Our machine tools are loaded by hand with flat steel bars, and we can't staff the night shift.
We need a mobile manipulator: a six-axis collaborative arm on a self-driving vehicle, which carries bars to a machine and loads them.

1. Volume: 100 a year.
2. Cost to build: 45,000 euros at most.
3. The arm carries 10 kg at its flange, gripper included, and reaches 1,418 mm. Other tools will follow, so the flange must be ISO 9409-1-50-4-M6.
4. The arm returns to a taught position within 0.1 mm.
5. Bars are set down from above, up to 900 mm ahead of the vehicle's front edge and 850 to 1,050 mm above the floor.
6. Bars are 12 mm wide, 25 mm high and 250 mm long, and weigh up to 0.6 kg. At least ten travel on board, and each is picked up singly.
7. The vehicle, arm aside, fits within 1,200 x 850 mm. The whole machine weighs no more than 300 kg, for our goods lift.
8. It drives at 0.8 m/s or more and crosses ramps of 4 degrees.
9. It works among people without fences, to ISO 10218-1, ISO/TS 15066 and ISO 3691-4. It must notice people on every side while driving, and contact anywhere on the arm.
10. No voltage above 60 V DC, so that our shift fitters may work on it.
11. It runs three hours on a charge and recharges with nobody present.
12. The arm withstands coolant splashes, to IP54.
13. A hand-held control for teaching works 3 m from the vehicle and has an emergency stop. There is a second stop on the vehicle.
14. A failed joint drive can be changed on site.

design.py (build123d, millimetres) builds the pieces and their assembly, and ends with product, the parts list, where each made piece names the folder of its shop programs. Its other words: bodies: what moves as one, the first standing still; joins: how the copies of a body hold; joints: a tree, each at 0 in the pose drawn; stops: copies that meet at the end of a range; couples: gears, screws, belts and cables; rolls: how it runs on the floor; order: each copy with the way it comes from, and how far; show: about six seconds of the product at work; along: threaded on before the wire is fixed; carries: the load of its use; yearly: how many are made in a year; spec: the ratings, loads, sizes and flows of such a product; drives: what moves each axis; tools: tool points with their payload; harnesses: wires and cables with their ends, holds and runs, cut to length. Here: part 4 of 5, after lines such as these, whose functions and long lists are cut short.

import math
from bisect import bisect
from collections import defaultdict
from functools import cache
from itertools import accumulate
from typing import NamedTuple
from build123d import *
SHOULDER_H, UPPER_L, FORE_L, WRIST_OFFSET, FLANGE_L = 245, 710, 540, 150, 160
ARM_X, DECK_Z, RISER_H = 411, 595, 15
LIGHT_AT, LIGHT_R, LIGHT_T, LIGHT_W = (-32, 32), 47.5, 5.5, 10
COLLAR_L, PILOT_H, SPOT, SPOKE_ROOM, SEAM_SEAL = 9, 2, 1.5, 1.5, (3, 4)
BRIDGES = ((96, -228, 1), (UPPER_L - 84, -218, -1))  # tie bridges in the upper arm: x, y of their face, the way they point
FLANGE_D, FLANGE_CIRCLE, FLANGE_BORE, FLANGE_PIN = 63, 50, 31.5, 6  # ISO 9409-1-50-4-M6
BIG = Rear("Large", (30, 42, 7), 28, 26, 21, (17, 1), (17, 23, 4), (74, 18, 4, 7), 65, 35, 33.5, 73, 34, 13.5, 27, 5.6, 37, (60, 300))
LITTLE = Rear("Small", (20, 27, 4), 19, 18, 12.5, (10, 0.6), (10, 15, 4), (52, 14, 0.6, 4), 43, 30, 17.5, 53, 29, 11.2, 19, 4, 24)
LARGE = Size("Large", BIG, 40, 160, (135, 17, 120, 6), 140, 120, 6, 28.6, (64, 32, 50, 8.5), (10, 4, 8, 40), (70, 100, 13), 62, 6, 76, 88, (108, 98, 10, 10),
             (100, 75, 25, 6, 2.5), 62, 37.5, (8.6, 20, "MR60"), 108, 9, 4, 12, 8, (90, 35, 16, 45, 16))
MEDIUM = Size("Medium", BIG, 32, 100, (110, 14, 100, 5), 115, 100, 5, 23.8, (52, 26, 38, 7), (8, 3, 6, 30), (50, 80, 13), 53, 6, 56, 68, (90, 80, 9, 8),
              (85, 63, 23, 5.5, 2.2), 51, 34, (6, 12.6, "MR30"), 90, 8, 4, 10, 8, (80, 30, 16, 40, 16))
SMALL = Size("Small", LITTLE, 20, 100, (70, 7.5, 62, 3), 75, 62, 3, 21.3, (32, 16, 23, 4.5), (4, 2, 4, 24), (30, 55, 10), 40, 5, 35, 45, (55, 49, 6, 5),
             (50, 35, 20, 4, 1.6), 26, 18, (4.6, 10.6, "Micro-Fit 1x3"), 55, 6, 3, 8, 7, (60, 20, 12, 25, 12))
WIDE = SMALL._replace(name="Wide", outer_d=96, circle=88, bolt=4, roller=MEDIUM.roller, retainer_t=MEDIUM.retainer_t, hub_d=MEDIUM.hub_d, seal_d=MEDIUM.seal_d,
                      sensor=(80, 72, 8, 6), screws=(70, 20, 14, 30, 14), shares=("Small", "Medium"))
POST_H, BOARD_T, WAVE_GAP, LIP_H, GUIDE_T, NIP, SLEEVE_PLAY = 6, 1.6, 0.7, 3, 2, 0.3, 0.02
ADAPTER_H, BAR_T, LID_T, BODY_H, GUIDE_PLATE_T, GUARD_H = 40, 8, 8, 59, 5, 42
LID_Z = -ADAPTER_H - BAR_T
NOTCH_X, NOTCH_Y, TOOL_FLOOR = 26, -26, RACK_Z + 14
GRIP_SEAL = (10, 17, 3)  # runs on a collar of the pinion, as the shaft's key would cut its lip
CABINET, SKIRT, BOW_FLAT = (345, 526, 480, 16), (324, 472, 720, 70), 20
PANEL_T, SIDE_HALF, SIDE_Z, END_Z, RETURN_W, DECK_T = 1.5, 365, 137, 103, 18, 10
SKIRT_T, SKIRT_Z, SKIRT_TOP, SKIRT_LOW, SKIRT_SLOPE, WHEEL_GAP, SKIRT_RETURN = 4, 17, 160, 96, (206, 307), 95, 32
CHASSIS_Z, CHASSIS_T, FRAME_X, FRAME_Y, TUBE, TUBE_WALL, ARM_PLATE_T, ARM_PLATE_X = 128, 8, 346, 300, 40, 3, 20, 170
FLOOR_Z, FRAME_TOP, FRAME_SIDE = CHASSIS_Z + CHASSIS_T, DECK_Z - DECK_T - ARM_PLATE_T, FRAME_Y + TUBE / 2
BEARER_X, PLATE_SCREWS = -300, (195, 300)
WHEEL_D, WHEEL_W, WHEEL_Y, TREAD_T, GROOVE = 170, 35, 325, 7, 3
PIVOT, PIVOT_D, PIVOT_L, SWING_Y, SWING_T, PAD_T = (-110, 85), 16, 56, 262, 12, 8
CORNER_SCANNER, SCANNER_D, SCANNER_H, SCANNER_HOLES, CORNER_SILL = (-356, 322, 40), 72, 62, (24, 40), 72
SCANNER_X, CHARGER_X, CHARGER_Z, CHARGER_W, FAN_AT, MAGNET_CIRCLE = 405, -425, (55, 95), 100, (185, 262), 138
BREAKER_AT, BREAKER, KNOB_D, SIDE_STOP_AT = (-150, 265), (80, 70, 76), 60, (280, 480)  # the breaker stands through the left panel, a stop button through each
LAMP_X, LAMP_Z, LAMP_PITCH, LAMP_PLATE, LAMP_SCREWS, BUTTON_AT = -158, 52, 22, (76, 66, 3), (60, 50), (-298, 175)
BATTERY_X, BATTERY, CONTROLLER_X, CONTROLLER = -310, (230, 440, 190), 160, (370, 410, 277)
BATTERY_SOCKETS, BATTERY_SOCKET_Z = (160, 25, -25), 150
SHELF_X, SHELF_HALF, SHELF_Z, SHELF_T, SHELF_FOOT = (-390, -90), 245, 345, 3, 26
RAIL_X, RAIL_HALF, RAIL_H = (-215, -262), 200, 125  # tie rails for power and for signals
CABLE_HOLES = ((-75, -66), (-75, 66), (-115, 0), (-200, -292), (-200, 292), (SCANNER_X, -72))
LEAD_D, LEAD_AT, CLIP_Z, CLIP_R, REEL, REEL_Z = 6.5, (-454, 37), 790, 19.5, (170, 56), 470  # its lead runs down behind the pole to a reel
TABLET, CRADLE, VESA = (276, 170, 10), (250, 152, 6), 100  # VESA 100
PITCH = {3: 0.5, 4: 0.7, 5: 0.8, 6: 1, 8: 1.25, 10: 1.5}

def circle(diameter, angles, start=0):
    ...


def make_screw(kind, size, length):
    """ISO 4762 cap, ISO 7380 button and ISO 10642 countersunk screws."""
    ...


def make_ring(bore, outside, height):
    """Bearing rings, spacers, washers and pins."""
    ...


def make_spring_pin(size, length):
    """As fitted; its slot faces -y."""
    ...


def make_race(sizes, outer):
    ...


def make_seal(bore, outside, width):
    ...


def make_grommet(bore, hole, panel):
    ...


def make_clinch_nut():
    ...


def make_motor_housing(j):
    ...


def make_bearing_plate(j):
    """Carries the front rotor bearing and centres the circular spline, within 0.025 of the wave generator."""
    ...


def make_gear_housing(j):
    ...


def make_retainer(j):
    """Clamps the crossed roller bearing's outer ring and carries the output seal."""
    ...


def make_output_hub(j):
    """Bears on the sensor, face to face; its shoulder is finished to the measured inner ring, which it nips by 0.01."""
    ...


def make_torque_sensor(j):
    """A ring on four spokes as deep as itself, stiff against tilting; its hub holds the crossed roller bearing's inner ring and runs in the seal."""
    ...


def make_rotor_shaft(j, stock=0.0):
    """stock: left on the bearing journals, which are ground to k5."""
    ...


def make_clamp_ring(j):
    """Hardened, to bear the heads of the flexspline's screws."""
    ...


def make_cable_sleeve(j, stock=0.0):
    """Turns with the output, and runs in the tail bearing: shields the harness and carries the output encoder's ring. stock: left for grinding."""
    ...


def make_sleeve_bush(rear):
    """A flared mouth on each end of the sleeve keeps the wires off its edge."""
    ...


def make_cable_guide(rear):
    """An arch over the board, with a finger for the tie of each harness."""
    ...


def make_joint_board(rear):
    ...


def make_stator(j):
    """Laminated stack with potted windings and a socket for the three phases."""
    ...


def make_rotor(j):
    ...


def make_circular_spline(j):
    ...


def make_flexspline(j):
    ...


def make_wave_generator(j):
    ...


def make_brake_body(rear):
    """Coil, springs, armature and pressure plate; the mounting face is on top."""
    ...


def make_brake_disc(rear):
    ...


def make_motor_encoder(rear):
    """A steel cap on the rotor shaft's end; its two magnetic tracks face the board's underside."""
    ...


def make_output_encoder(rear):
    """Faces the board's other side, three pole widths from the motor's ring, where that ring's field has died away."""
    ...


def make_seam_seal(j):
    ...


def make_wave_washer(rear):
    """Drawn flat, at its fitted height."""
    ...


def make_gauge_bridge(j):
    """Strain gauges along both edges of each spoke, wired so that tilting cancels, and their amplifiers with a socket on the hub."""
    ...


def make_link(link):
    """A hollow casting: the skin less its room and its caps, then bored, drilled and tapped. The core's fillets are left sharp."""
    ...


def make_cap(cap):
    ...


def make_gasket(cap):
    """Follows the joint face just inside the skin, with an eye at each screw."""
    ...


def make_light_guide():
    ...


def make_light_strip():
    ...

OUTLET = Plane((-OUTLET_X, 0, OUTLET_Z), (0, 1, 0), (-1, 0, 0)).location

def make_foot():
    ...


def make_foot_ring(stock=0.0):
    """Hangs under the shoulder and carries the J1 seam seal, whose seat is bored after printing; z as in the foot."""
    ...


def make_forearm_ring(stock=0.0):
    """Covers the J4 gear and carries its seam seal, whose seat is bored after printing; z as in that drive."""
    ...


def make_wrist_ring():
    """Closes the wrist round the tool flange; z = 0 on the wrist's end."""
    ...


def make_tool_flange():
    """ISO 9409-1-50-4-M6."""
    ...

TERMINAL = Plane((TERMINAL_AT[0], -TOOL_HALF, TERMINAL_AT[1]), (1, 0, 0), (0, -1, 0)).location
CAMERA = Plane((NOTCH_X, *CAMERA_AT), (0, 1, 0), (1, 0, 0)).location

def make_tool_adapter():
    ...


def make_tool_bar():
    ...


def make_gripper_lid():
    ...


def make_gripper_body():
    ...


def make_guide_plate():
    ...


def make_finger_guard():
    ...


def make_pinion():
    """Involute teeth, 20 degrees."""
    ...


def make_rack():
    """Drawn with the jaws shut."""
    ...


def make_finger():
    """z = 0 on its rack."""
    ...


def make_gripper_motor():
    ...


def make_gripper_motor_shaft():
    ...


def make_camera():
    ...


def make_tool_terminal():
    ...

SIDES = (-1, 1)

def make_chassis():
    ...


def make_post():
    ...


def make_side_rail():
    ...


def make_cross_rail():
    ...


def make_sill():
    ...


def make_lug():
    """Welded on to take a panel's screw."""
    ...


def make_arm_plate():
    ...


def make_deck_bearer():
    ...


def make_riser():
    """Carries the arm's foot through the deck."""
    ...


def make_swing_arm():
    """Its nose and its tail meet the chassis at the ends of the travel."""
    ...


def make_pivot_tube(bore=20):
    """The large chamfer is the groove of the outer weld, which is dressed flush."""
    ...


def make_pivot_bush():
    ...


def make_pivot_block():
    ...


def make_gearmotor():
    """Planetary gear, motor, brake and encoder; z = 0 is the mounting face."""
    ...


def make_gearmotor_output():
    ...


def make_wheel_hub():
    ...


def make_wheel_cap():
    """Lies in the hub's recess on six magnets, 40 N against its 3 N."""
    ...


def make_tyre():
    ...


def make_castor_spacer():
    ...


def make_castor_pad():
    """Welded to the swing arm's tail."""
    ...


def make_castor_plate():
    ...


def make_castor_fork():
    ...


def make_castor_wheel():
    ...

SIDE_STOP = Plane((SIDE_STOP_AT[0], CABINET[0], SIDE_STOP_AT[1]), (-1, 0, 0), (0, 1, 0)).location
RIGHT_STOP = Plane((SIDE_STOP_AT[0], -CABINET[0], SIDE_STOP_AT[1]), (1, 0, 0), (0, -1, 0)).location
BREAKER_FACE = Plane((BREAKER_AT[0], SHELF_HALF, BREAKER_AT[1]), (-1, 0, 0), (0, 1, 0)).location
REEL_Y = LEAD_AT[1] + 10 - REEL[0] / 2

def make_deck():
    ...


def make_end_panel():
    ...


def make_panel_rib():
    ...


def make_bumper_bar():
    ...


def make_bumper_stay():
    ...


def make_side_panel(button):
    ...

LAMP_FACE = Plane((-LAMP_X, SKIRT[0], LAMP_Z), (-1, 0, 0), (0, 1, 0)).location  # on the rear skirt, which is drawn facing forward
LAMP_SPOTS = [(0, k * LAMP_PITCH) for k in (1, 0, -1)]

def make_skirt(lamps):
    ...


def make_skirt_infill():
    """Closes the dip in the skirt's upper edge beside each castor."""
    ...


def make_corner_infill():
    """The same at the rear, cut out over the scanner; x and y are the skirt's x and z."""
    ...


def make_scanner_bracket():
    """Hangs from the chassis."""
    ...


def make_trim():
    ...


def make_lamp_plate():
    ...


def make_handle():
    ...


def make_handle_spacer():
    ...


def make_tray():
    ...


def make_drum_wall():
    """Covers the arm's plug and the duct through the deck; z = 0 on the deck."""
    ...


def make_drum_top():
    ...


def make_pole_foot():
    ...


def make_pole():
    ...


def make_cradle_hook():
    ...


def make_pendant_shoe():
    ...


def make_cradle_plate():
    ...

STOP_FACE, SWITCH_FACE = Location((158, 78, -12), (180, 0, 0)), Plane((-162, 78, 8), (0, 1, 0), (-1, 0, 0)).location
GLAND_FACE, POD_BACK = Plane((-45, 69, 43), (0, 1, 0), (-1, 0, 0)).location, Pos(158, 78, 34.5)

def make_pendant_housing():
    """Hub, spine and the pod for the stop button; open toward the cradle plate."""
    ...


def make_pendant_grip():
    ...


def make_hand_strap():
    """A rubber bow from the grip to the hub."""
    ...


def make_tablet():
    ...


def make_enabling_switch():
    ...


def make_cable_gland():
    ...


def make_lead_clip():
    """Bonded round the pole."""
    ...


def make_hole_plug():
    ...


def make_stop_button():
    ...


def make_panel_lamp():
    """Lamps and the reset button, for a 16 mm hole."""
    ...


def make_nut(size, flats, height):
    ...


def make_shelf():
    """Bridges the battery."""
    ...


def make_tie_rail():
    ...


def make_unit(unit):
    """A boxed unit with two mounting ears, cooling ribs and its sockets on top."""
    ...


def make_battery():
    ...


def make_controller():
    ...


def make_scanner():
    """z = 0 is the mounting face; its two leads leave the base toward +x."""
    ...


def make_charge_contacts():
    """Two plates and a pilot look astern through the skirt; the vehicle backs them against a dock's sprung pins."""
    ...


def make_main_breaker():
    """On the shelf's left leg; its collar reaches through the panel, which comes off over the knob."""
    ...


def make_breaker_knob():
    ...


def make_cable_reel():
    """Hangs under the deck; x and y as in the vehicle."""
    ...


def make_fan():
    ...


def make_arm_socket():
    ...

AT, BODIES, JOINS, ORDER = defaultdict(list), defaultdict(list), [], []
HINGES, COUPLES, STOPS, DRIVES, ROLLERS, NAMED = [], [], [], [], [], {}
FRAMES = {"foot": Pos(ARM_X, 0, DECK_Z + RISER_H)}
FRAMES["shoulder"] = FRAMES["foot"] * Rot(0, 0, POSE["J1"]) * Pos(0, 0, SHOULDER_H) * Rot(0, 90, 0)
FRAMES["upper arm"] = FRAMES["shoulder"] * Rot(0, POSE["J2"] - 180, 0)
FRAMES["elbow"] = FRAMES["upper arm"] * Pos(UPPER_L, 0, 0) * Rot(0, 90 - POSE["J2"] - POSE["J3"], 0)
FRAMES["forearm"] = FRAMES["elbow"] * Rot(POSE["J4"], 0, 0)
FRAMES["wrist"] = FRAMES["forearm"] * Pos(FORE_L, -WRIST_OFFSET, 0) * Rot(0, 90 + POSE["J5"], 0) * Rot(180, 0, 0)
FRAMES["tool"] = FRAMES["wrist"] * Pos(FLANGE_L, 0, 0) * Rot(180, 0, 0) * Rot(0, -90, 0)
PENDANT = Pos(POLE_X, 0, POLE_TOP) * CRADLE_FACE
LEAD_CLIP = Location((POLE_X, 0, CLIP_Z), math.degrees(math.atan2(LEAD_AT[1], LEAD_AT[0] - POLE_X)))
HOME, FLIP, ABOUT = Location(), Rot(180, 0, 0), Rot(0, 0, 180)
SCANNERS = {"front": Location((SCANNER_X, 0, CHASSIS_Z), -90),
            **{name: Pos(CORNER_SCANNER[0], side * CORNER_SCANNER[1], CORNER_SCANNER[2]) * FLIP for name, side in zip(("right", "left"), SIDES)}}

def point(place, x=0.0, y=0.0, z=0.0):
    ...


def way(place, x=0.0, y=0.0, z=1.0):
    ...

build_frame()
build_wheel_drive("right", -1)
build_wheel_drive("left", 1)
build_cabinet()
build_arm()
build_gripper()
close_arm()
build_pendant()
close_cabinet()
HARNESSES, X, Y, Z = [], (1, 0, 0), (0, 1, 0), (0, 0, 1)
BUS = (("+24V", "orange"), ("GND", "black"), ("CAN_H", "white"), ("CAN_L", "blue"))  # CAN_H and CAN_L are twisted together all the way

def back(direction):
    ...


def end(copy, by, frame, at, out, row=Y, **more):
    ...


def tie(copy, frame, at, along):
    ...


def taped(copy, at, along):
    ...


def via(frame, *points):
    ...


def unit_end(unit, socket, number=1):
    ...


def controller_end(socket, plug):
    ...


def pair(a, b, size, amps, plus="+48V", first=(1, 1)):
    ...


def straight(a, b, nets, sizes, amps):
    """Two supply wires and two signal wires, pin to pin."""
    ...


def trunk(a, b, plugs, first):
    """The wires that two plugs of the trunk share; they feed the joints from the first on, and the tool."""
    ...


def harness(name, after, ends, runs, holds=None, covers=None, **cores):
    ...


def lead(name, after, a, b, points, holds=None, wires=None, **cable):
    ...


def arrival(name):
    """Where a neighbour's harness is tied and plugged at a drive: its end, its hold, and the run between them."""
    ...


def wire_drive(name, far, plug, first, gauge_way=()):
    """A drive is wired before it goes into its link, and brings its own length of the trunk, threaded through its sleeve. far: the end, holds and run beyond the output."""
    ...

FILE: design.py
def wire_arm():
    foot, shoulder, upper, elbow, forearm, wrist, tool = FRAMES.values()
    ends, holds, run = arrival("J1")
    ends["socket"] = end("Arm socket-1", "solder", foot * OUTLET, (0, 0, -6), back(Z), X, pins={str(k + 1): point(foot * OUTLET, *p, -6) for k, p in enumerate(circle(15, 9) + circle(6, 3))})
    harness("Foot", "Arm socket-1", ends, [["socket", *via(foot, (-64, 3, 30), (-46, 6, 8)), *run]], holds, wires=trunk("socket", "J1", ("Large", "Large"), 1))
    wire_drive("J1", arrival("J2"), "Large", 2)

    # The tails of J2 and J3 meet in a plug pair in the upper arm, under its head cap.
    bridges = [{"bridge": {**tie("Upper arm-1", upper, (x, y - BIG.bundle / 2, 0), X), "after": step}} for (x, y, _), step in zip(BRIDGES, ("@upper arm", "@elbow"))]
    inline = lambda out, mate: {"inline": end("Upper arm-1", "Micro-Fit 2x5", upper, (BRIDGES[1][0] - 60, BRIDGES[1][1] - 37.5, 0), out, Z, mates=f"{mate}.inline", after="@elbow")}
    wire_drive("J2", (inline(back(X), "J3"), bridges[0], [*via(upper, (22, -250, 0), (60, -240, 0)), "bridge", "inline"]), "Large", 3, via(upper, (34, -243, 5)))
    wire_drive("J3", (inline(X, "J2"), bridges[1], [*via(upper, (UPPER_L - 20, -239, 0), (UPPER_L - 54, -229, 0)), "bridge", "inline"]), "Large", 3, via(upper, (UPPER_L - 32, -232, 5)))

    ends, holds, run = arrival("J3")
    wire_drive("J4", (ends, holds, [*via(elbow, (45, -8, 0)), *run]), "Large", 4, via(elbow, (45, -16, 4)))
    near, far = arrival("J4"), arrival("J5")
    harness("Forearm", "@J4 drive", near[0] | far[0], [[*near[2][::-1], *via(forearm, (270, 26, 0), (450, 32, 0)), *far[2]]], near[1] | far[1], {("J4 tie", "J5 tie"): "braid"},
            wires=trunk("J4", "J5", ("Small", "Small"), 5))
    wire_drive("J5", arrival("J6"), "Small", 6)
    terminal = end("Tool terminal-1", "JST GH 4", tool * TERMINAL, (6, -1.5, -5), back(Z), X, keyed="by its length")
    grommet = {"by": "Tool grommet-1", "at": point(tool, z=LID_Z - LID_T / 2), "along": way(tool), "after": "@lid"}
    wire_drive("J6", ({"tool": terminal}, {"grommet": grommet}, ["grommet", *via(tool, (-16, 14, -67), (-32, 20, -82), (-26, -15, -94)), "tool"]), "Tool", 7)

    light = end("Light strip-1", "JST PH 4", shoulder * Location(LIGHT_AT, 135), (LIGHT_R - LIGHT_T - 8, 0, 0), back(X))
    lead("Light", "@J2 drive", {"board": NAMED["J2", "board"], "ref": "J6"}, light, via(shoulder, (0, -5, 24), (-20, 22, 12)), wires=straight("a", "b", BUS, (26, 28), 0.04))
    for name, unit, row, points, amps in (("Gripper motor", end("Gripper motor-1", "JST PH 4", tool, (-6.7, 0, TOOL_FLOOR + 23), Z), 3, ((-14, -4, -68), (-22, -16, -82)), 0.2),
                                          ("Camera", end("Camera-1", "lead", tool * CAMERA, (0, 5, -8), back(Z), X), 7, ((9, 0, -74), (0, -20, -76), (-18, -26, -84)), 0.1)):
        lead(name, "Tool terminal-1", end("Tool terminal-1", "spring", tool * TERMINAL, (6, row, -5), back(Z), X, pitch=2.5), unit, via(tool, *points[::-1]), wires=straight("a", "b", BUS, (26, 28), amps))


CABINET_STEP = f"Chassis grommet-{len(CABLE_HOLES)}"  # the cabinet is wired before the deck goes on


def wire_power():
    battery = lambda y, plug="SB50", **more: end("Battery-1", plug, Pos(BATTERY_X, 0, FLOOR_Z), (BATTERY[0] / 2 + 3, y, BATTERY_SOCKET_Z), X, keyed="by its colour code", **more)
    breaker = lambda x: end("Main breaker-1", "ferrule", BREAKER_FACE, (x, BREAKER[1] / 2, 45), Y, Z, pitch=14)
    after, heavy = CABINET_STEP, "6 mm2 silicone"
    lead("Battery", after, battery(BATTERY_SOCKETS[0]), breaker(-22), ((-70, 195, 300), (-68, 265, 350), (-105, 290, 378)), wires=pair("a", "b", heavy, 28))
    ends = {"contacts": end("Charge contacts-1", "lead", Pos(CHARGER_X, 0, CHASSIS_Z), (28, 0, -20), X), "inlet": battery(BATTERY_SOCKETS[1], fitted_in_place=True),
            "pilot": battery(BATTERY_SOCKETS[2], "Micro-Fit 1x2")}
    holds = {"under": taped("Chassis-1", (-290, 0, CHASSIS_Z - 4.5), X), "fork": {"at": (-85, 5, 215), "along": Z}}
    harness("Charging", after, ends, [["contacts", "under", (-150, 0, 92), (*CABLE_HOLES[2], FLOOR_Z), "fork", "inlet"], ["fork", "pilot"]], holds, {("under", "fork"): "braid"},
            wires=[*pair("contacts", "inlet", "4 mm2 silicone", 20, "CHARGE"), ["PILOT", "contacts.3", "pilot.1", "AWG22 white", 0.02]])
    lead("Fuse feed", after, breaker(22), unit_end("Fuse block", "in"), ((-180, 275, 450), "rail", (-190, 60, 510), (-172, -45, 485)),
         {"rail": tie("Tie rail-1", HOME, (RAIL_X[0], 185, SHELF_Z + RAIL_H + 5), Y)}, pair("a", "b", heavy, 28))
    lead("Controller feed", after, unit_end("Fuse block", "arm"), controller_end("power", "XT60 2"), ((-105, -35, 460), (-35, -35, 468)), wires=pair("a", "b", "2.5 mm2 silicone", 12))
    harness("Contactors", after, {"fuses": unit_end("Fuse block", "loop"), "k1": unit_end("Contactor", "main"), "k2": unit_end("Contactor", "main", 2)},
            [["fuses", "fork", "k2"], ["k1", "fork"]], {"fork": {"at": (-142, 88, 464), "along": Y}},
            wires=[[net, a, b, f"{heavy} red", 18] for net, a, b in (("+48V", "fuses.1", "k1.1"), ("LINK", "k1.2", "k2.1"), ("DRIVES", "k2.2", "fuses.2"))])
    rail = {f"t{k}": tie("Tie rail-1", HOME, (RAIL_X[0], y, SHELF_Z + RAIL_H + 3.5), Y) for k, y in enumerate((-125, 55, 140))}
    harness("Wheel feed", after, {"right": unit_end("Fuse block", "right"), "left": unit_end("Fuse block", "left"), "logic": unit_end("Fuse block", "logic"),
                                  "d1": unit_end("Wheel driver", "power"), "d2": unit_end("Wheel driver", "power", 2), "converter": unit_end("Converter", "in")},
            [["right", "t0", (-208, -152, 480), (-188, -170, 476), "d1"], ["left", "t1", "t2", "d2"], ["logic", "t1"], ["t2", (-262, 190, 500), "converter"]], rail,
            wires=pair("right", "d1", "AWG16", 9, "DRIVES") + pair("left", "d2", "AWG16", 9, "DRIVES") + pair("logic", "converter", "0.75 mm2", 3.5))
    for number, (side, name) in enumerate(zip(SIDES, ("right", "left")), 1):
        x, y = CABLE_HOLES[number - 1]
        lead(f"{name.capitalize()} wheel", after, unit_end("Wheel driver", "motor", number), end(NAMED[name, "motor"], "M17", HOME, (-34, y, WHEEL_D / 2), back(X), exit=Z),
             ((-100, side * 135, 515), (x, y, 400), (x, y, FLOOR_Z)), kind="3x1 + 8x0.25 hybrid servo cable", d=7.5, amps=9)
    lead("Arm cable", "@foot", controller_end("arm", "M23"), end("Arm socket-1", "M23", FRAMES["foot"] * OUTLET, (0, 0, 16), Z, X, exit=back(Z)), (),
         kind="4x1 + 6x0.34 hybrid cable, CAN pair twisted and screened", d=9.5, amps=4.7)


def wire_signals():
    after, thin = CABINET_STEP, "AWG24"
    ends = {"supply": unit_end("Converter", "out"), "computer": unit_end("Computer", "power"), "can": unit_end("Computer", "can"), "safety": unit_end("Safety controller", "power"),
            "outputs": unit_end("Safety controller", "outputs"), "arm": controller_end("safety", "Micro-Fit 2x2"),
            **{f"d{k}": unit_end("Wheel driver", "control", k) for k in (1, 2)}, **{f"k{k}": unit_end("Contactor", "coil", k) for k in (1, 2)}}
    rail = {f"t{k}": tie("Tie rail-2", HOME, (RAIL_X[1], y, SHELF_Z + RAIL_H - SHELF_T - 4), Y) for k, y in ((0, -170), (2, 20), (3, 100))}
    rail["t1"] = {"at": (RAIL_X[1], -70, 460), "along": X}  # a breakout between two ties
    wires = pair("supply", "computer", "AWG20", 1.3, "+24V") + pair("supply", "safety", "AWG20", 1, "+24V", (3, 1))
    for k in (1, 2):
        wires += pair("outputs", f"k{k}", thin, 0.1, f"COIL{k}", (2 * k - 1, 1)) + pair("outputs", f"d{k}", thin, 0.05, f"TORQUE{k}", (2 * k + 3, 3))
        wires += [[net, f"can.{2 * k + i - 1}", f"d{k}.{i + 1}", f"{thin} {colour}", 0.05] for i, (net, colour) in enumerate((("CAN_H", "yellow"), ("CAN_L", "green")))]
    wires += [[net, f"outputs.{k + 9}", f"arm.{k + 1}", f"{thin} orange", 0.05] for k, net in enumerate(("STOP_OUT1", "STOP_OUT2", "STOP_IN1", "STOP_IN2"))]
    harness("Control", after, ends, [["d1", (-230, -188, 440), "t0", (-256, -130, 456), (-238, -88, 458), "t1", (-238, -52, 458), (-256, -12, 456), "t2", "t3", (-225, 160, 445), "d2"],
                                     ["outputs", (-300, -120, 452), (-288, -80, 462), "t1"], ["safety", (-292, -80, 452), "t1"], ["can", (-296, -25, 450), (-286, -62, 462), "t1"],
                                     ["computer", (-296, 30, 445), (-284, 0, 455), (-268, -2, 460), "t2"], ["supply", "t3"],
                                     ["t2", (-215, 52, 448), "k1"], ["t3", (-215, 125, 448), "k2"], ["t1", (-238, -72, 470), (-212, -80, 488), (-130, -92, 495), (-30, -90, 470), "arm"]], rail, {("t1", "arm"): "ties"}, wires=wires)
    lamps = {colour: end(f"{colour.capitalize()} lamp-1", "solder", ABOUT * LAMP_FACE, (*spot, LAMP_PLATE[2] - 24), back(Z), X, pitch=6) for colour, spot in zip(("red", "yellow", "green"), LAMP_SPOTS)}
    reset = end("Reset button-1", "JST PH 2", HOME, (BUTTON_AT[0], 24 - CABINET[0], BUTTON_AT[1]), Y, X)
    x, y = CABLE_HOLES[3]
    harness("Lamps", after, {"safety": unit_end("Safety controller", "panel"), "reset": reset, **lamps},
            [["safety", (-295, -225, 440), (-285, -256, 370), "leg", (x + 6, y, FLOOR_Z + 20), (x + 12, y, CHASSIS_Z - 12), "under"], ["leg", (-298, -272, 200), "reset"],
             *[["under", (-118, y + 4, 100), (-140, y + 8, LAMP_Z + z), colour] for colour, (_, z) in zip(lamps, LAMP_SPOTS)]],
            {"leg": taped("Shelf-1", (-280, -SHELF_HALF - 2.6, 290), Z), "under": taped("Chassis-1", (x + 60, y, CHASSIS_Z - 2.4), X)},
            {("safety", "leg"): "braid", ("leg", "under"): "braid"},
            wires=[wire for k, name in enumerate((*lamps, "reset")) for wire in pair("safety", name, thin, 0.02, name.upper(), (2 * k + 1, 1))])
    fans = {f"fan{k}": end(f"Fan-{k}", "lead", Pos(FAN_AT[0], side * FAN_AT[1], FLOOR_Z), (-30, 0, 20), back(X)) for k, side in enumerate(SIDES, 1)}
    box, lid = "Arm controller-1", FLOOR_Z + CONTROLLER[2] + 2
    holds = {"rail": tie("Side rail-2", HOME, (-170, FRAME_Y, FRAME_TOP - TUBE - 2), X), "top": taped(box, (70, 150, lid), X), "across": taped(box, (110, -90, lid), Y),
             **{f"side{k}": taped(box, (110, side * (CONTROLLER[1] / 2 + 2), 270), Z) for k, side in enumerate(SIDES, 1)}}
    harness("Fans", after, {"converter": unit_end("Converter", "fans"), **fans},
            [["converter", (-320, 240, 490), "rail", (-40, 230, 480), "top", (112, 110, 422), "across", (110, -195, 424), (110, -218, 395), "side1", (115, -245, 185), "fan1"],
             ["top", (105, 190, 424), (110, 218, 395), "side2", (115, 245, 185), "fan2"]], holds, {("converter", "rail"): "ties", ("rail", "top"): "ties"},
            wires=[wire for k, fan in enumerate(fans) for wire in pair("converter", fan, thin, 0.1, "+24V", (2 * k + 1, 1))])
    under = FRAME_TOP - TUBE - 5
    rail = lambda copy, x, y, along=X: tie(copy, HOME, (x, y, under), along)
    flank = lambda side: {"skirt": taped("Rear skirt-1", (-262, side * (SKIRT[0] - SKIRT_T - 5), 56), X), "leg": taped("Shelf-1", (-240, side * (SHELF_HALF + 5), 300), Z)}
    up = lambda k: ("skirt", (CABLE_HOLES[k][0] - 5, CABLE_HOLES[k][1], FLOOR_Z), "leg")
    routes = {"front": (0, [(*CABLE_HOLES[5], FLOOR_Z), "box", (290, -215, 480), "t1", "t0", (-280, -285, 510), "t2"],
                        {"box": taped(box, (CONTROLLER_X + CONTROLLER[0] / 2 + 5, -130, 340), Z), "t1": rail("Side rail-1", 110, -FRAME_Y), "t0": rail("Side rail-1", -170, -FRAME_Y),
                         "t2": rail("Cross rail-1", -FRAME_X, -245, Y)}),
              "right": (-18, [*up(3)], flank(-1)),
              "left": (18, [*up(4), (-290, 245, 480), "t"], {**flank(1), "t": rail("Cross rail-1", -FRAME_X, 120, Y)})}
    sensor_cable, patch = {"kind": "8x0.14 screened cable", "d": 5, "amps": 0.2}, {"kind": "Cat6 patch cable", "d": 4.5, "amps": 0.05}
    for number, (name, (across, route, holds)) in enumerate(routes.items(), 1):
        ends = {"scanner": end(f"Laser scanner-{number}", "lead", SCANNERS[name], (SCANNER_D / 2, across, -14), X), "safety": unit_end("Safety controller", name), "data": unit_end("Computer", name)}
        harness(f"{name.capitalize()} scanner", after, ends, [["scanner", *route, "safety"], [route[-1], "data"]], holds,
                cables=[{"from": "scanner", "to": "safety", **sensor_cable}, {"from": "scanner", "to": "data", **patch}])
    holds = {f"t{k}": tie("Side rail-2", HOME, (x, FRAME_Y - TUBE / 2 - 2, FRAME_TOP - TUBE / 2), X) for k, x in enumerate((100, -200))}
    holds |= {f"r{k}": taped("Side rail-1", (x, TUBE / 2 + 2 - FRAME_Y, FRAME_TOP - TUBE / 2), X) for k, x in enumerate((240, 20, -200))}
    holds |= {"bearer": taped("Deck bearer-1", (BEARER_X, 40, FRAME_TOP - 2), Y), "fork": {"at": (-310, -100, 520), "along": Z}}
    runs = [["left", (255, 250, 440), "t0", "t1", (-290, 200, 550), "bearer", "fork", "safety"],
            ["right", (262, -268, 420), "r0", "r1", "r2", (-270, -200, 550), "fork"]]
    stops = [[stop for stop in run if isinstance(stop, str)] for run in runs]
    buttons = {name: end(f"Stop button-{number}", "JST PH 4", place, (0, 0, -22), back(Z), X) for name, number, place in (("right", 2, RIGHT_STOP), ("left", 3, SIDE_STOP))}
    harness("Side stop", "Deck bearer-1", {**buttons, "safety": unit_end("Safety controller", "stop")}, runs, holds,
            {span: "braid" for names in stops for span in zip(names, names[1:])},
            wires=[[net, a, b, f"{thin} orange", 0.05] for k in (1, 3) for net, a, b in (  # each channel runs through both buttons
                (f"SIDE_STOP{k}", f"safety.{k}", f"left.{k}"), (f"SIDE_LINK{k}", f"left.{k + 1}", f"right.{k}"), (f"SIDE_STOP{k + 1}", f"right.{k + 1}", f"safety.{k + 1}"))])
    lead("Safety network", after, unit_end("Safety controller", "net"), unit_end("Computer", "safety"), ((-352, -70, 470),), **patch)
    lead("Arm network", after, unit_end("Computer", "arm"), controller_end("net", "RJ45"), ((-290, 30, 500), (-50, 30, 500)), **patch)


def wire_pendant():
    cable = {"kind": "12x0.14 screened pendant cable", "d": LEAD_D}
    lead("Reel", "Cable reel-1", end("Cable reel-1", "lead", HOME, (LEAD_AT[0] + REEL[1] / 2, REEL_Y, REEL_Z + 45), X), controller_end("pendant", "M12 12"),
         ("rail", (-200, 30, 535), (-60, 85, 530)), {"rail": taped("Cross rail-1", (-FRAME_X, REEL_Y, FRAME_TOP - TUBE - LEAD_D / 2), X)}, amps=0.5, **cable)
    ends = {"reel": end("Cable reel-1", "lead", HOME, (*LEAD_AT, REEL_Z + 60), Z),
            "strip": {"by": "strip", "at": point(PENDANT * GLAND_FACE, z=-20), "along": way(PENDANT, *X), "body": "pendant"},
            "tablet": end("Tablet-1", "JST PH 4", PENDANT, (0, 92, 3 - CRADLE[2]), Z, X, fitted_in_place=True, after="Tablet-1", keyed="by its length"),
            "stop": end("Stop button-1", "JST PH 4", PENDANT * STOP_FACE, (0, 0, -22), back(Z), fitted_in_place=True, after="Stop button-1", keyed="by its length"),
            "enable": end("Enabling switch-1", "solder", PENDANT * SWITCH_FACE, (0, 0, -6), back(Z), X, pitch=3, after="Enabling switch-1")}
    wires = straight("strip", "tablet", (*BUS[:2], ("DATA+", "white"), ("DATA-", "blue")), (26, 26), 0.5)  # single-pair Ethernet
    wires += [[f"{name.upper()}{k + 1}", f"strip.{first + k}", f"{name}.{k + 1}", f"AWG26 PTFE flex {colour}", 0.05] for name, first, colour in (("stop", 5, "yellow"), ("enable", 9, "violet")) for k in range(4)]
    holds = {"clip": {"by": "Lead clip-1", "at": point(LEAD_CLIP, CLIP_R), "along": Z}, "gland": {"by": "Cable gland-1", "at": point(PENDANT * GLAND_FACE, z=6), "along": way(PENDANT, *X)},
             "post": {**tie("Pendant housing-1", PENDANT, (0.8, 70, 32), Y), "after": "Stop button-1"}}
    harness("Pendant", "@pendant", ends, [["reel", (*LEAD_AT, DECK_Z), "clip", *via(PENDANT, (-90, -45, 35), (-191, 12, 27), (-150, 66, 50)), "gland", "strip", "post"], ["post", *via(PENDANT, (0, 88, 26)), "tablet"],
                                          ["post", *via(PENDANT, (8, 86, 28), (44, 78, 7), (120, 76, 8), (146, 78, 22)), "stop"], ["post", *via(PENDANT, (-10, 84, 26), (-44, 76, 7), (-125, 76, 7)), "enable"]],
            holds, wires=wires, cables=[{"from": "reel", "to": "strip", "cores": [[wire[0], str(k), str(k), wire[3].split()[-1], wire[4]] for k, wire in enumerate(wires, 1)], **cable}])


wire_arm()
wire_power()
wire_signals()
wire_pendant()

SHOW = [
    {"move": {"roll": 400, "grip": 38}, "seconds": 1.3},
    {"move": {"J1": -161.8, "J2": -75.8, "J3": 0.3, "J4": 3, "J5": 70.5, "J6": 16.2}, "seconds": 2.1},
    {"move": {"grip": 0}, "seconds": 0.4},
    {"move": {"J1": 20, "J2": -75, "J3": 60, "J4": -70, "J5": 30, "J6": -75}, "seconds": 2.2},
]


# ================================================================ the product
def made(name, material, finish, **more):
    return {name: {"folder": name.lower().replace(" ", "_"), "material": material, "finish": finish, **more}}


def bought(name, sold_as, material, finish, grams, **more):
    return {name: {"bought": sold_as, "material": material, "finish": finish, "grams": grams, **more}}


def threads(places, size, depth, male=False, pitch=None):
    return [{"male": male, "d": size, "pitch": pitch or PITCH[size], "from": point(p), "to": point(p, z=-depth)} for p in places]


ALLOY, CAST, STEEL, CRMO, SHEET = "aluminium 6061-T6", "aluminium A356", "mild steel S235", "alloy steel 42CrMo4", "steel DC01"
HARD_ALLOY, PLATE_ALLOY, STAINLESS = "aluminium 7075-T6", "aluminium 5052-H32", "stainless steel 304"
WHITE, BLACK, DECK_GREY, SLATE, FRAME_GREY = "#dcdcdc paint", "#141414 paint", "#999999 paint", "#808694 plastic", "#b0b0b0 paint"


def housing_pieces(j):
    n = j.name
    return {
        **made(f"{n} motor housing", ALLOY, "aluminium"), **made(f"{n} bearing plate", ALLOY, "aluminium"), **made(f"{n} gear housing", ALLOY, "aluminium"),
        **made(f"{n} retainer", ALLOY, "aluminium"), **made(f"{n} output hub", HARD_ALLOY, "aluminium"), **made(f"{n} cable sleeve", STAINLESS, "stainless steel"),
        **made(f"{n} torque sensor", CRMO, "steel"),
        **bought(f"{n} seam seal", f"lathe-cut shaft seal {j.outer_d} x {j.outer_d + 2 * SEAM_SEAL[0]} x {SEAM_SEAL[1]}, NBR, made to size", "rubber NBR", "black rubber", j.outer_d // 22),
        **bought(f"{n} gauge bridge", f"two strain gauge bridges with amplifiers, 3.3 V, {j.rim_d} mm", "FR4", "#b06a20 plastic", j.rim_d // 10),
    }


def drive_pieces(j, gear, motor, grams):
    n, rollers = j.name, "crossed roller bearing {} x {} x {}, split outer ring".format(*j.roller)
    gear = f"strain wave reducer, hollow cup component set {j.frame}, {j.ratio} to 1, {gear}"
    motor = f"frameless servo motor {j.stator[0]} x {j.stator[2]}, bore {j.rotor_bore}, 20 poles, 48 V, {motor}"
    return {
        **housing_pieces(j), **made(f"{n} rotor shaft", CRMO, "steel"), **made(f"{n} clamp ring", "steel C45", "blackened steel"),
        **bought(f"{n} circular spline", gear, "cast iron", "grey steel", grams[0]),
        **bought(f"{n} flexspline", gear, "alloy steel", "bright steel", grams[1]),
        **bought(f"{n} wave generator", gear, "bearing steel", "bright steel", grams[2]),
        **bought(f"{n} stator", motor, "laminated silicon steel", "copper", grams[3]),
        **bought(f"{n} rotor", motor, "steel ring with neodymium magnets", "nickel", grams[4]),
        **bought(f"{n} roller bearing outer", rollers, "bearing steel", "ground steel", grams[5]),
        **bought(f"{n} roller bearing inner", rollers, "bearing steel", "ground steel", grams[6]),
        **bought("Spring pin {2}x{3}".format(*j.clamp), "slotted spring pin ISO 8752 {2} x {3}, heavy duty".format(*j.clamp), "spring steel", "oiled spring steel", grams[7]),
        **bought(f"{n} output seal", f"shaft seal {j.hub_d} x {j.seal_d} x {j.retainer_t - 1}, NBR", "rubber NBR", "black rubber", j.frame // 4),
    }


def rear_pieces(rear, balls, grams):
    n, brake = rear.name, f"slim hollow-shaft spring-applied brake {rear.brake[2]} N m, 24 V {rear.brake[3]} W, bore {rear.end_d}, {rear.brake[0]} x {rear.brake[1]}"
    tail, nonius = "thin section bearing {} x {} x {}, radial, sealed".format(*rear.tail), f"absolute magnetic encoder ring {rear.ring_d}, master and nonius track"
    return {
        **made(f"{n} joint board", "FR4", "green"), **made(f"{n} cable guide", "PA12", "white plastic"), **made(f"{n} sleeve bush", "acetal (POM)", "white plastic"),
        **bought(f"{n} tail bearing inner", tail, "bearing steel", "ground steel", grams[6]),
        **bought(f"{n} tail bearing outer", tail, "bearing steel", "ground steel", grams[7]),
        **bought(f"{n} ball bearing inner", balls, "bearing steel", "ground steel", grams[0]),
        **bought(f"{n} ball bearing outer", balls, "bearing steel", "ground steel", grams[1]),
        **bought(f"{n} wave washer", f"wave washer for a {rear.ball[1]} mm bearing, bore {rear.washer_bore}, free height 2", "spring steel", "blackened steel", grams[8]),
        **bought(f"{n} brake", brake, "steel", "blackened steel", grams[2]),
        **bought(f"{n} brake disc", brake, "steel", "#7a5c3a paint", grams[3]),
        **bought(f"{n} motor encoder ring", f"{nonius}, on a cap for a {rear.end_d} mm shaft", "steel", "dark grey paint", grams[4]),
        **bought(f"{n} output encoder ring", f"{nonius}, bore {rear.sleeve[0]}", "steel", "dark grey paint", grams[5]),
    }


PANEL_THREAD = threads([HOME], 16, 20, True, 1)
CASTOR = "heavy-duty short-trail swivel castor for vehicles, wheel 75 x 32 polyurethane, holes 60 x 60, 180 kg"
WHEEL_MOTOR = "brushless planetary gear motor 48 V 400 W, 20 to 1, 23 N m, with encoder and power-off brake"
GRIP_MOTOR = "brushless gear motor 28 mm, 24 V 5 W, 1.3 N m, with encoder and CAN driver"
ISOLATOR = "two-pole rotary isolator switch and circuit breaker 60 V DC 30 A, lockable"
STANDARDS = {"Cap": "ISO4762", "Button": "ISO7380", "Countersunk": "ISO10642"}

if __name__ == "__main__":
    assembly = Compound(children=[
        *[place * make_chassis() for place in AT["Chassis"]],  # Chassis
        *[place * make_post() for place in AT["Post"]],  # Post
        *[place * make_side_rail() for place in AT["Side rail"]],  # Side rail
        *[place * make_cross_rail() for place in AT["Cross rail"]],  # Cross rail
        *[place * make_sill() for place in AT["Sill"]],  # Sill
        *[place * make_lug() for place in AT["Lug"]],  # Lug
        *[place * make_bumper_stay() for place in AT["Bumper stay"]],  # Bumper stay
        *[place * make_bumper_bar() for place in AT["Bumper bar"]],  # Bumper bar
        *[place * make_scanner_bracket() for place in AT["Scanner bracket"]],  # Scanner bracket
        *[place * make_castor_spacer() for place in AT["Castor spacer"]],  # Castor spacer
        *[place * make_castor_plate() for place in AT["Castor plate"]],  # Castor plate
        *[place * make_castor_fork() for place in AT["Castor fork"]],  # Castor fork
        *[place * make_castor_wheel() for place in AT["Castor wheel"]],  # Castor wheel
        *[place * make_screw("ISO4762", 6, 35) for place in AT["Cap screw M6x35"]],  # Cap screw M6x35
        *[place * make_swing_arm() for place in AT["Swing arm"]],  # Swing arm
        *[place * make_pivot_tube() for place in AT["Pivot tube"]],  # Pivot tube
        *[place * make_castor_pad() for place in AT["Castor pad"]],  # Castor pad
        *[place * make_pivot_bush() for place in AT["Pivot bush"]],  # Pivot bush
        *[place * make_ring(0, PIVOT_D, 90) for place in AT["Pivot pin"]],  # Pivot pin
        *[place * make_pivot_block() for place in AT["Pivot block"]],  # Pivot block
        *[place * make_gearmotor() for place in AT["Gear motor"]],  # Gear motor
        *[place * make_gearmotor_output() for place in AT["Gear motor output"]],  # Gear motor output
        *[place * make_screw("ISO4762", 6, 25) for place in AT["Cap screw M6x25"]],  # Cap screw M6x25
        *[place * make_screw("ISO4762", 6, 12) for place in AT["Cap screw M6x12"]],  # Cap screw M6x12
        *[place * make_screw("ISO4762", 8, 65) for place in AT["Cap screw M8x65"]],  # Cap screw M8x65
        *[place * make_wheel_hub() for place in AT["Wheel hub"]],  # Wheel hub
        *[place * make_tyre() for place in AT["Tyre"]],  # Tyre
        *[place * make_ring(0, 6, 3) for place in AT["Cap magnet"]],  # Cap magnet
        *[place * make_screw("ISO4762", 6, 20) for place in AT["Cap screw M6x20"]],  # Cap screw M6x20
        *[place * make_wheel_cap() for place in AT["Wheel cap"]],  # Wheel cap
        *[place * make_charge_contacts() for place in AT["Charge contacts"]],  # Charge contacts
        *[place * make_screw("ISO4762", 6, 10) for place in AT["Cap screw M6x10"]],  # Cap screw M6x10
        *[place * make_skirt(False) for place in AT["Front skirt"]],  # Front skirt
        *[place * make_trim() for place in AT["Bumper trim"]],  # Bumper trim
        *[place * make_skirt_infill() for place in AT["Skirt infill"]],  # Skirt infill
        *[place * make_screw("ISO7380", 5, 10) for place in AT["Button screw M5x10"]],  # Button screw M5x10
        *[place * make_skirt(True) for place in AT["Rear skirt"]],  # Rear skirt
        *[place * make_corner_infill() for place in AT["Corner infill"]],  # Corner infill
        *[place * make_lamp_plate() for place in AT["Lamp plate"]],  # Lamp plate
        *[place * make_screw("ISO7380", 5, 12) for place in AT["Button screw M5x12"]],  # Button screw M5x12
        *[place * make_nut(5, 8, 4.7) for place in AT["Nut M5"]],  # Nut M5
        *[place * make_panel_lamp() for place in AT["Red lamp"]],  # Red lamp
        *[place * make_panel_lamp() for place in AT["Yellow lamp"]],  # Yellow lamp
        *[place * make_panel_lamp() for place in AT["Green lamp"]],  # Green lamp
        *[place * make_ring(16, 20, 4) for place in AT["Ring nut"]],  # Ring nut
        *[place * make_battery() for place in AT["Battery"]],  # Battery
        *[place * make_controller() for place in AT["Arm controller"]],  # Arm controller
        *[place * make_scanner() for place in AT["Laser scanner"]],  # Laser scanner
        *[place * make_screw("ISO7380", 5, 16) for place in AT["Button screw M5x16"]],  # Button screw M5x16
        *[place * make_shelf() for place in AT["Shelf"]],  # Shelf
        *[place * make_tie_rail() for place in AT["Tie rail"]],  # Tie rail
        *[place * make_screw("ISO4762", 3, 6) for place in AT["Cap screw M3x6"]],  # Cap screw M3x6
        *[place * make_unit("Wheel driver") for place in AT["Wheel driver"]],  # Wheel driver
        *[place * make_unit("Contactor") for place in AT["Contactor"]],  # Contactor
        *[place * make_unit("Fuse block") for place in AT["Fuse block"]],  # Fuse block
        *[place * make_unit("Safety controller") for place in AT["Safety controller"]],  # Safety controller
        *[place * make_unit("Computer") for place in AT["Computer"]],  # Computer
        *[place * make_unit("Converter") for place in AT["Converter"]],  # Converter
        *[place * make_main_breaker() for place in AT["Main breaker"]],  # Main breaker
        *[place * make_breaker_knob() for place in AT["Breaker knob"]],  # Breaker knob
        *[place * make_fan() for place in AT["Fan"]],  # Fan
        *[place * make_screw("ISO4762", 4, 30) for place in AT["Cap screw M4x30"]],  # Cap screw M4x30
        *[place * make_grommet(26, 32, CHASSIS_T) for place in AT["Chassis grommet"]],  # Chassis grommet
        *[place * make_arm_plate() for place in AT["Arm plate"]],  # Arm plate
        *[place * make_deck_bearer() for place in AT["Deck bearer"]],  # Deck bearer
        *[place * make_screw("ISO4762", 8, 20) for place in AT["Cap screw M8x20"]],  # Cap screw M8x20
        *[place * make_deck() for place in AT["Deck"]],  # Deck
        *[place * make_screw("ISO4762", 4, 25) for place in AT["Cap screw M4x25"]],  # Cap screw M4x25
        *[place * make_ring(0, 6, 16) for place in AT["Tray pin"]],  # Tray pin
        *[place * make_tray() for place in AT["Tray"]],  # Tray
        *[place * make_riser() for place in AT["Riser"]],  # Riser
        *[place * make_ring(0, 8, 20) for place in AT["Dowel 8x20"]],  # Dowel 8x20
        *[place * make_foot() for place in AT["Foot"]],  # Foot
        *[place * make_arm_socket() for place in AT["Arm socket"]],  # Arm socket
        *[place * make_screw("ISO4762", 3, 10) for place in AT["Cap screw M3x10"]],  # Cap screw M3x10
        *[place * make_rotor_shaft(LARGE) for place in AT["Large rotor shaft"]],  # Large rotor shaft
        *[place * make_rotor(LARGE) for place in AT["Large rotor"]],  # Large rotor
        *[place * make_race(BIG.ball, False) for place in AT["Large ball bearing inner"]],  # Large ball bearing inner
        *[place * make_race(BIG.ball, True) for place in AT["Large ball bearing outer"]],  # Large ball bearing outer
        *[place * make_motor_housing(LARGE) for place in AT["Large motor housing"]],  # Large motor housing
        *[place * make_stator(LARGE) for place in AT["Large stator"]],  # Large stator

        *[place * make_wave_washer(BIG) for place in AT["Large wave washer"]],  # Large wave washer
        *[place * make_bearing_plate(LARGE) for place in AT["Large bearing plate"]],  # Large bearing plate
        *[place * make_wave_generator(LARGE) for place in AT["Large wave generator"]],  # Large wave generator
        *[place * make_gear_housing(LARGE) for place in AT["Large gear housing"]],  # Large gear housing
        *[place * make_output_hub(LARGE) for place in AT["Large output hub"]],  # Large output hub
        *[place * make_spring_pin(8, 40) for place in AT["Spring pin 8x40"]],  # Spring pin 8x40
        *[place * make_race(LARGE.roller, False) for place in AT["Large roller bearing inner"]],  # Large roller bearing inner
        *[place * make_race(LARGE.roller, True) for place in AT["Large roller bearing outer"]],  # Large roller bearing outer
        *[place * make_retainer(LARGE) for place in AT["Large retainer"]],  # Large retainer
        *[place * make_seal(LARGE.hub_d, LARGE.seal_d, LARGE.retainer_t - 1) for place in AT["Large output seal"]],  # Large output seal
        *[place * make_screw("ISO4762", 6, 16) for place in AT["Cap screw M6x16"]],  # Cap screw M6x16
        *[place * make_torque_sensor(LARGE) for place in AT["Large torque sensor"]],  # Large torque sensor
        *[place * make_ring(0, 6, 12) for place in AT["Dowel 6x12"]],  # Dowel 6x12
        *[place * make_flexspline(LARGE) for place in AT["Large flexspline"]],  # Large flexspline
        *[place * make_clamp_ring(LARGE) for place in AT["Large clamp ring"]],  # Large clamp ring
        *[place * make_screw("ISO4762", 10, 45) for place in AT["Cap screw M10x45"]],  # Cap screw M10x45
        *[place * make_circular_spline(LARGE) for place in AT["Large circular spline"]],  # Large circular spline
        *[place * make_cable_sleeve(LARGE) for place in AT["Large cable sleeve"]],  # Large cable sleeve
        *[place * make_race(BIG.tail, True) for place in AT["Large tail bearing outer"]],  # Large tail bearing outer
        *[place * make_race(BIG.tail, False) for place in AT["Large tail bearing inner"]],  # Large tail bearing inner
        *[place * make_gauge_bridge(LARGE) for place in AT["Large gauge bridge"]],  # Large gauge bridge
        *[place * make_brake_body(BIG) for place in AT["Large brake"]],  # Large brake
        *[place * make_brake_disc(BIG) for place in AT["Large brake disc"]],  # Large brake disc
        *[place * make_screw("ISO4762", 3, 25) for place in AT["Cap screw M3x25"]],  # Cap screw M3x25
        *[place * make_motor_encoder(BIG) for place in AT["Large motor encoder ring"]],  # Large motor encoder ring
        *[place * make_ring(3.2, 5, POST_H) for place in AT["Board spacer"]],  # Board spacer
        *[place * make_joint_board(BIG) for place in AT["Large joint board"]],  # Large joint board
        *[place * make_output_encoder(BIG) for place in AT["Large output encoder ring"]],  # Large output encoder ring
        *[place * make_sleeve_bush(BIG) for place in AT["Large sleeve bush"]],  # Large sleeve bush
        *[place * make_cable_guide(BIG) for place in AT["Large cable guide"]],  # Large cable guide
        *[place * make_screw("ISO4762", 3, 35) for place in AT["Cap screw M3x35"]],  # Cap screw M3x35
        *[place * make_screw("ISO4762", 6, 90) for place in AT["Cap screw M6x90"]],  # Cap screw M6x90
        *[place * make_screw("ISO4762", 8, 55) for place in AT["Cap screw M8x55"]],  # Cap screw M8x55
        *[place * make_link("shoulder") for place in AT["Shoulder"]],  # Shoulder
        *[place * make_foot_ring() for place in AT["Foot ring"]],  # Foot ring
        *[place * make_seam_seal(LARGE) for place in AT["Large seam seal"]],  # Large seam seal
        *[place * make_link("upper arm") for place in AT["Upper arm"]],  # Upper arm
        *[place * make_seam_seal(MEDIUM) for place in AT["Medium seam seal"]],  # Medium seam seal
        *[place * make_link("elbow") for place in AT["Elbow"]],  # Elbow
        *[place * make_forearm_ring() for place in AT["Forearm ring"]],  # Forearm ring
        *[place * make_seam_seal(WIDE) for place in AT["Wide seam seal"]],  # Wide seam seal
        *[place * make_rotor_shaft(MEDIUM) for place in AT["Medium rotor shaft"]],  # Medium rotor shaft
        *[place * make_rotor(MEDIUM) for place in AT["Medium rotor"]],  # Medium rotor
        *[place * make_motor_housing(MEDIUM) for place in AT["Medium motor housing"]],  # Medium motor housing
        *[place * make_stator(MEDIUM) for place in AT["Medium stator"]],  # Medium stator
        *[place * make_bearing_plate(MEDIUM) for place in AT["Medium bearing plate"]],  # Medium bearing plate
        *[place * make_wave_generator(MEDIUM) for place in AT["Medium wave generator"]],  # Medium wave generator
        *[place * make_gear_housing(MEDIUM) for place in AT["Medium gear housing"]],  # Medium gear housing
        *[place * make_output_hub(MEDIUM) for place in AT["Medium output hub"]],  # Medium output hub
        *[place * make_spring_pin(6, 30) for place in AT["Spring pin 6x30"]],  # Spring pin 6x30
        *[place * make_race(MEDIUM.roller, False) for place in AT["Medium roller bearing inner"]],  # Medium roller bearing inner
        *[place * make_race(MEDIUM.roller, True) for place in AT["Medium roller bearing outer"]],  # Medium roller bearing outer
        *[place * make_retainer(MEDIUM) for place in AT["Medium retainer"]],  # Medium retainer
        *[place * make_seal(MEDIUM.hub_d, MEDIUM.seal_d, MEDIUM.retainer_t - 1) for place in AT["Medium output seal"]],  # Medium output seal
        *[place * make_screw("ISO4762", 5, 16) for place in AT["Cap screw M5x16"]],  # Cap screw M5x16
        *[place * make_torque_sensor(MEDIUM) for place in AT["Medium torque sensor"]],  # Medium torque sensor
        *[place * make_ring(0, 5, 12) for place in AT["Dowel 5x12"]],  # Dowel 5x12
        *[place * make_flexspline(MEDIUM) for place in AT["Medium flexspline"]],  # Medium flexspline
        *[place * make_clamp_ring(MEDIUM) for place in AT["Medium clamp ring"]],  # Medium clamp ring
        *[place * make_screw("ISO4762", 8, 40) for place in AT["Cap screw M8x40"]],  # Cap screw M8x40
        *[place * make_circular_spline(MEDIUM) for place in AT["Medium circular spline"]],  # Medium circular spline
        *[place * make_screw("ISO4762", 5, 30) for place in AT["Cap screw M5x30"]],  # Cap screw M5x30
        *[place * make_cable_sleeve(MEDIUM) for place in AT["Medium cable sleeve"]],  # Medium cable sleeve
        *[place * make_gauge_bridge(MEDIUM) for place in AT["Medium gauge bridge"]],  # Medium gauge bridge
        *[place * make_screw("ISO4762", 5, 80) for place in AT["Cap screw M5x80"]],  # Cap screw M5x80
        *[place * make_link("forearm") for place in AT["Forearm"]],  # Forearm
        *[place * make_rotor_shaft(SMALL) for place in AT["Small rotor shaft"]],  # Small rotor shaft
        *[place * make_rotor(SMALL) for place in AT["Small rotor"]],  # Small rotor
        *[place * make_race(LITTLE.ball, False) for place in AT["Small ball bearing inner"]],  # Small ball bearing inner
        *[place * make_race(LITTLE.ball, True) for place in AT["Small ball bearing outer"]],  # Small ball bearing outer
        *[place * make_motor_housing(WIDE) for place in AT["Wide motor housing"]],  # Wide motor housing
        *[place * make_stator(SMALL) for place in AT["Small stator"]],  # Small stator
        *[place * make_wave_washer(LITTLE) for place in AT["Small wave washer"]],  # Small wave washer
        *[place * make_bearing_plate(WIDE) for place in AT["Wide bearing plate"]],  # Wide bearing plate
        *[place * make_wave_generator(SMALL) for place in AT["Small wave generator"]],  # Small wave generator
        *[place * make_gear_housing(WIDE) for place in AT["Wide gear housing"]],  # Wide gear housing
        *[place * make_output_hub(WIDE) for place in AT["Wide output hub"]],  # Wide output hub
        *[place * make_spring_pin(4, 24) for place in AT["Spring pin 4x24"]],  # Spring pin 4x24
        *[place * make_retainer(WIDE) for place in AT["Wide retainer"]],  # Wide retainer
        *[place * make_screw("ISO4762", 4, 14) for place in AT["Cap screw M4x14"]],  # Cap screw M4x14
        *[place * make_torque_sensor(WIDE) for place in AT["Wide torque sensor"]],  # Wide torque sensor
        *[place * make_ring(0, 4, 12) for place in AT["Dowel 4x12"]],  # Dowel 4x12
        *[place * make_flexspline(SMALL) for place in AT["Small flexspline"]],  # Small flexspline
        *[place * make_clamp_ring(SMALL) for place in AT["Small clamp ring"]],  # Small clamp ring
        *[place * make_circular_spline(SMALL) for place in AT["Small circular spline"]],  # Small circular spline
        *[place * make_screw("ISO4762", 3, 20) for place in AT["Cap screw M3x20"]],  # Cap screw M3x20
        *[place * make_cable_sleeve(WIDE) for place in AT["Wide cable sleeve"]],  # Wide cable sleeve
        *[place * make_race(LITTLE.tail, True) for place in AT["Small tail bearing outer"]],  # Small tail bearing outer
        *[place * make_race(LITTLE.tail, False) for place in AT["Small tail bearing inner"]],  # Small tail bearing inner
        *[place * make_gauge_bridge(WIDE) for place in AT["Wide gauge bridge"]],  # Wide gauge bridge
        *[place * make_brake_body(LITTLE) for place in AT["Small brake"]],  # Small brake
        *[place * make_brake_disc(LITTLE) for place in AT["Small brake disc"]],  # Small brake disc
        *[place * make_motor_encoder(LITTLE) for place in AT["Small motor encoder ring"]],  # Small motor encoder ring
        *[place * make_joint_board(LITTLE) for place in AT["Small joint board"]],  # Small joint board
        *[place * make_output_encoder(LITTLE) for place in AT["Small output encoder ring"]],  # Small output encoder ring
        *[place * make_sleeve_bush(LITTLE) for place in AT["Small sleeve bush"]],  # Small sleeve bush
        *[place * make_cable_guide(LITTLE) for place in AT["Small cable guide"]],  # Small cable guide
        *[place * make_screw("ISO4762", 3, 30) for place in AT["Cap screw M3x30"]],  # Cap screw M3x30
        *[place * make_screw("ISO4762", 4, 70) for place in AT["Cap screw M4x70"]],  # Cap screw M4x70
        *[place * make_motor_housing(SMALL) for place in AT["Small motor housing"]],  # Small motor housing
        *[place * make_bearing_plate(SMALL) for place in AT["Small bearing plate"]],  # Small bearing plate
        *[place * make_gear_housing(SMALL) for place in AT["Small gear housing"]],  # Small gear housing
        *[place * make_output_hub(SMALL) for place in AT["Small output hub"]],  # Small output hub
        *[place * make_race(SMALL.roller, False) for place in AT["Small roller bearing inner"]],  # Small roller bearing inner
        *[place * make_race(SMALL.roller, True) for place in AT["Small roller bearing outer"]],  # Small roller bearing outer
        *[place * make_retainer(SMALL) for place in AT["Small retainer"]],  # Small retainer
        *[place * make_seal(SMALL.hub_d, SMALL.seal_d, SMALL.retainer_t - 1) for place in AT["Small output seal"]],  # Small output seal
        *[place * make_screw("ISO4762", 3, 12) for place in AT["Cap screw M3x12"]],  # Cap screw M3x12
        *[place * make_torque_sensor(SMALL) for place in AT["Small torque sensor"]],  # Small torque sensor
        *[place * make_ring(0, 3, 12) for place in AT["Dowel 3x12"]],  # Dowel 3x12
        *[place * make_cable_sleeve(SMALL) for place in AT["Small cable sleeve"]],  # Small cable sleeve
        *[place * make_gauge_bridge(SMALL) for place in AT["Small gauge bridge"]],  # Small gauge bridge
        *[place * make_screw("ISO4762", 3, 60) for place in AT["Cap screw M3x60"]],  # Cap screw M3x60
        *[place * make_link("wrist") for place in AT["Wrist"]],  # Wrist
        *[place * make_seam_seal(SMALL) for place in AT["Small seam seal"]],  # Small seam seal
        *[place * make_tool_flange() for place in AT["Tool flange"]],  # Tool flange
        *[place * make_wrist_ring() for place in AT["Wrist ring"]],  # Wrist ring
        *[place * make_seal(FLANGE_D, FLANGE_D + 6, 4) for place in AT["Flange seal"]],  # Flange seal
        *[place * make_tool_adapter() for place in AT["Tool adapter"]],  # Tool adapter
        *[place * make_tool_bar() for place in AT["Tool bar"]],  # Tool bar
        *[place * make_gripper_lid() for place in AT["Gripper lid"]],  # Gripper lid
        *[place * make_grommet(2, 9, LID_T) for place in AT["Tool grommet"]],  # Tool grommet
        *[place * make_gripper_body() for place in AT["Gripper body"]],  # Gripper body
        *[place * make_seal(*GRIP_SEAL) for place in AT["Gripper seal"]],  # Gripper seal
        *[place * make_gripper_motor() for place in AT["Gripper motor"]],  # Gripper motor
        *[place * make_gripper_motor_shaft() for place in AT["Gripper motor shaft"]],  # Gripper motor shaft
        *[place * make_screw("ISO4762", 3, 8) for place in AT["Cap screw M3x8"]],  # Cap screw M3x8
        *[place * make_camera() for place in AT["Camera"]],  # Camera
        *[place * make_tool_terminal() for place in AT["Tool terminal"]],  # Tool terminal
        *[place * make_pinion() for place in AT["Pinion"]],  # Pinion
        *[place * make_rack() for place in AT["Rack"]],  # Rack
        *[place * make_guide_plate() for place in AT["Guide plate"]],  # Guide plate
        *[place * make_finger_guard() for place in AT["Finger guard"]],  # Finger guard
        *[place * make_screw("ISO4762", 4, 16) for place in AT["Cap screw M4x16"]],  # Cap screw M4x16
        *[place * make_finger() for place in AT["Finger"]],  # Finger
        *[place * make_screw("ISO4762", 4, 12) for place in AT["Cap screw M4x12"]],  # Cap screw M4x12
        *[place * make_gasket("Shoulder") for place in AT["Shoulder gasket"]],  # Shoulder gasket
        *[place * make_cap("Shoulder") for place in AT["Shoulder cap"]],  # Shoulder cap
        *[place * make_light_guide() for place in AT["Light guide"]],  # Light guide
        *[place * make_light_strip() for place in AT["Light strip"]],  # Light strip
        *[place * make_screw("ISO7380", 4, 10) for place in AT["Button screw M4x10"]],  # Button screw M4x10
        *[place * make_gasket("Hub") for place in AT["Hub gasket"]],  # Hub gasket
        *[place * make_cap("Hub") for place in AT["Hub cap"]],  # Hub cap
        *[place * make_gasket("Head") for place in AT["Head gasket"]],  # Head gasket
        *[place * make_cap("Head") for place in AT["Head cap"]],  # Head cap
        *[place * make_gasket("Elbow") for place in AT["Elbow gasket"]],  # Elbow gasket
        *[place * make_cap("Elbow") for place in AT["Elbow cap"]],  # Elbow cap
        *[place * make_gasket("Forearm") for place in AT["Forearm gasket"]],  # Forearm gasket
        *[place * make_cap("Forearm") for place in AT["Forearm cap"]],  # Forearm cap
        *[place * make_gasket("Wrist") for place in AT["Wrist gasket"]],  # Wrist gasket
        *[place * make_cap("Wrist") for place in AT["Wrist cap"]],  # Wrist cap
        *[place * make_pole_foot() for place in AT["Pole foot"]],  # Pole foot
        *[place * make_pole() for place in AT["Pole"]],  # Pole
        *[place * make_lead_clip() for place in AT["Lead clip"]],  # Lead clip
        *[place * make_cradle_hook() for place in AT["Cradle hook"]],  # Cradle hook
        *[place * make_screw("ISO4762", 5, 20) for place in AT["Cap screw M5x20"]],  # Cap screw M5x20
        *[place * make_grommet(10, 14, DECK_T) for place in AT["Deck grommet"]],  # Deck grommet
        *[place * make_cable_reel() for place in AT["Cable reel"]],  # Cable reel
        *[place * make_screw("ISO4762", 4, 10) for place in AT["Cap screw M4x10"]],  # Cap screw M4x10
        *[place * make_cradle_plate() for place in AT["Cradle plate"]],  # Cradle plate
        *[place * make_pendant_shoe() for place in AT["Pendant shoe"]],  # Pendant shoe
        *[place * make_screw("ISO10642", 4, 12) for place in AT["Countersunk screw M4x12"]],  # Countersunk screw M4x12
        *[place * make_tablet() for place in AT["Tablet"]],  # Tablet
        *[place * make_screw("ISO7380", 4, 12) for place in AT["Button screw M4x12"]],  # Button screw M4x12
        *[place * make_pendant_housing() for place in AT["Pendant housing"]],  # Pendant housing
        *[place * make_cable_gland() for place in AT["Cable gland"]],  # Cable gland
        *[place * make_nut(12, 15, 4) for place in AT["Gland nut"]],  # Gland nut
        *[place * make_stop_button() for place in AT["Stop button"]],  # Stop button
        *[place * make_hole_plug() for place in AT["Hole plug"]],  # Hole plug
        *[place * make_pendant_grip() for place in AT["Pendant grip"]],  # Pendant grip
        *[place * make_enabling_switch() for place in AT["Enabling switch"]],  # Enabling switch
        *[place * make_hand_strap() for place in AT["Hand strap"]],  # Hand strap
        *[place * make_drum_wall() for place in AT["Drum wall"]],  # Drum wall
        *[place * make_drum_top() for place in AT["Drum top"]],  # Drum top
        *[place * make_end_panel() for place in AT["End panel"]],  # End panel
        *[place * make_panel_rib() for place in AT["Panel rib"]],  # Panel rib
        *[place * make_clinch_nut() for place in AT["Clinch nut"]],  # Clinch nut
        *[place * make_side_panel(True) for place in AT["Right panel"]],  # Right panel
        *[place * make_panel_lamp() for place in AT["Reset button"]],  # Reset button
        *[place * make_side_panel(False) for place in AT["Left panel"]],  # Left panel
        *[place * make_screw("ISO7380", 6, 10) for place in AT["Button screw M6x10"]],  # Button screw M6x10
        *[place * make_handle_spacer() for place in AT["Handle spacer"]],  # Handle spacer
        *[place * make_handle() for place in AT["Handle"]],  # Handle
        *[place * make_screw("ISO10642", 6, 30) for place in AT["Countersunk screw M6x30"]],  # Countersunk screw M6x30
    ])

# 42CrMo4 is bought quenched and tempered, and the castings are aged to T6 by the foundry.
# Gear teeth of the bought reducers, and the balls and rollers of the bearings, are left out.
# All screws in metal are set with medium threadlocker, and the arm's fixed metal faces with flange sealant.
product = {
    "name": "Mobile manipulator: collaborative arm on an autonomous vehicle",
    "yearly": 100,
    "pieces": {
        **drive_pieces(LARGE, "382 N m, high-torque series", "3.6 N m, 3200 rpm", (850, 260, 470, 760, 290, 200, 150, 8.9)),
        **drive_pieces(MEDIUM, "137 N m", "2.4 N m, 3000 rpm", (445, 140, 240, 520, 200, 160, 110, 3.9)),
        **drive_pieces(SMALL, "40 N m", "0.6 N m, 3000 rpm", (140, 40, 76, 160, 55, 70, 50, 1.4)),
        **housing_pieces(WIDE),
        **rear_pieces(BIG, "thin section bearing 30 x 42 x 7, radial, sealed, 2.9 kN", (9, 15, 390, 60, 15, 12, 1.5, 2.5, 1)),
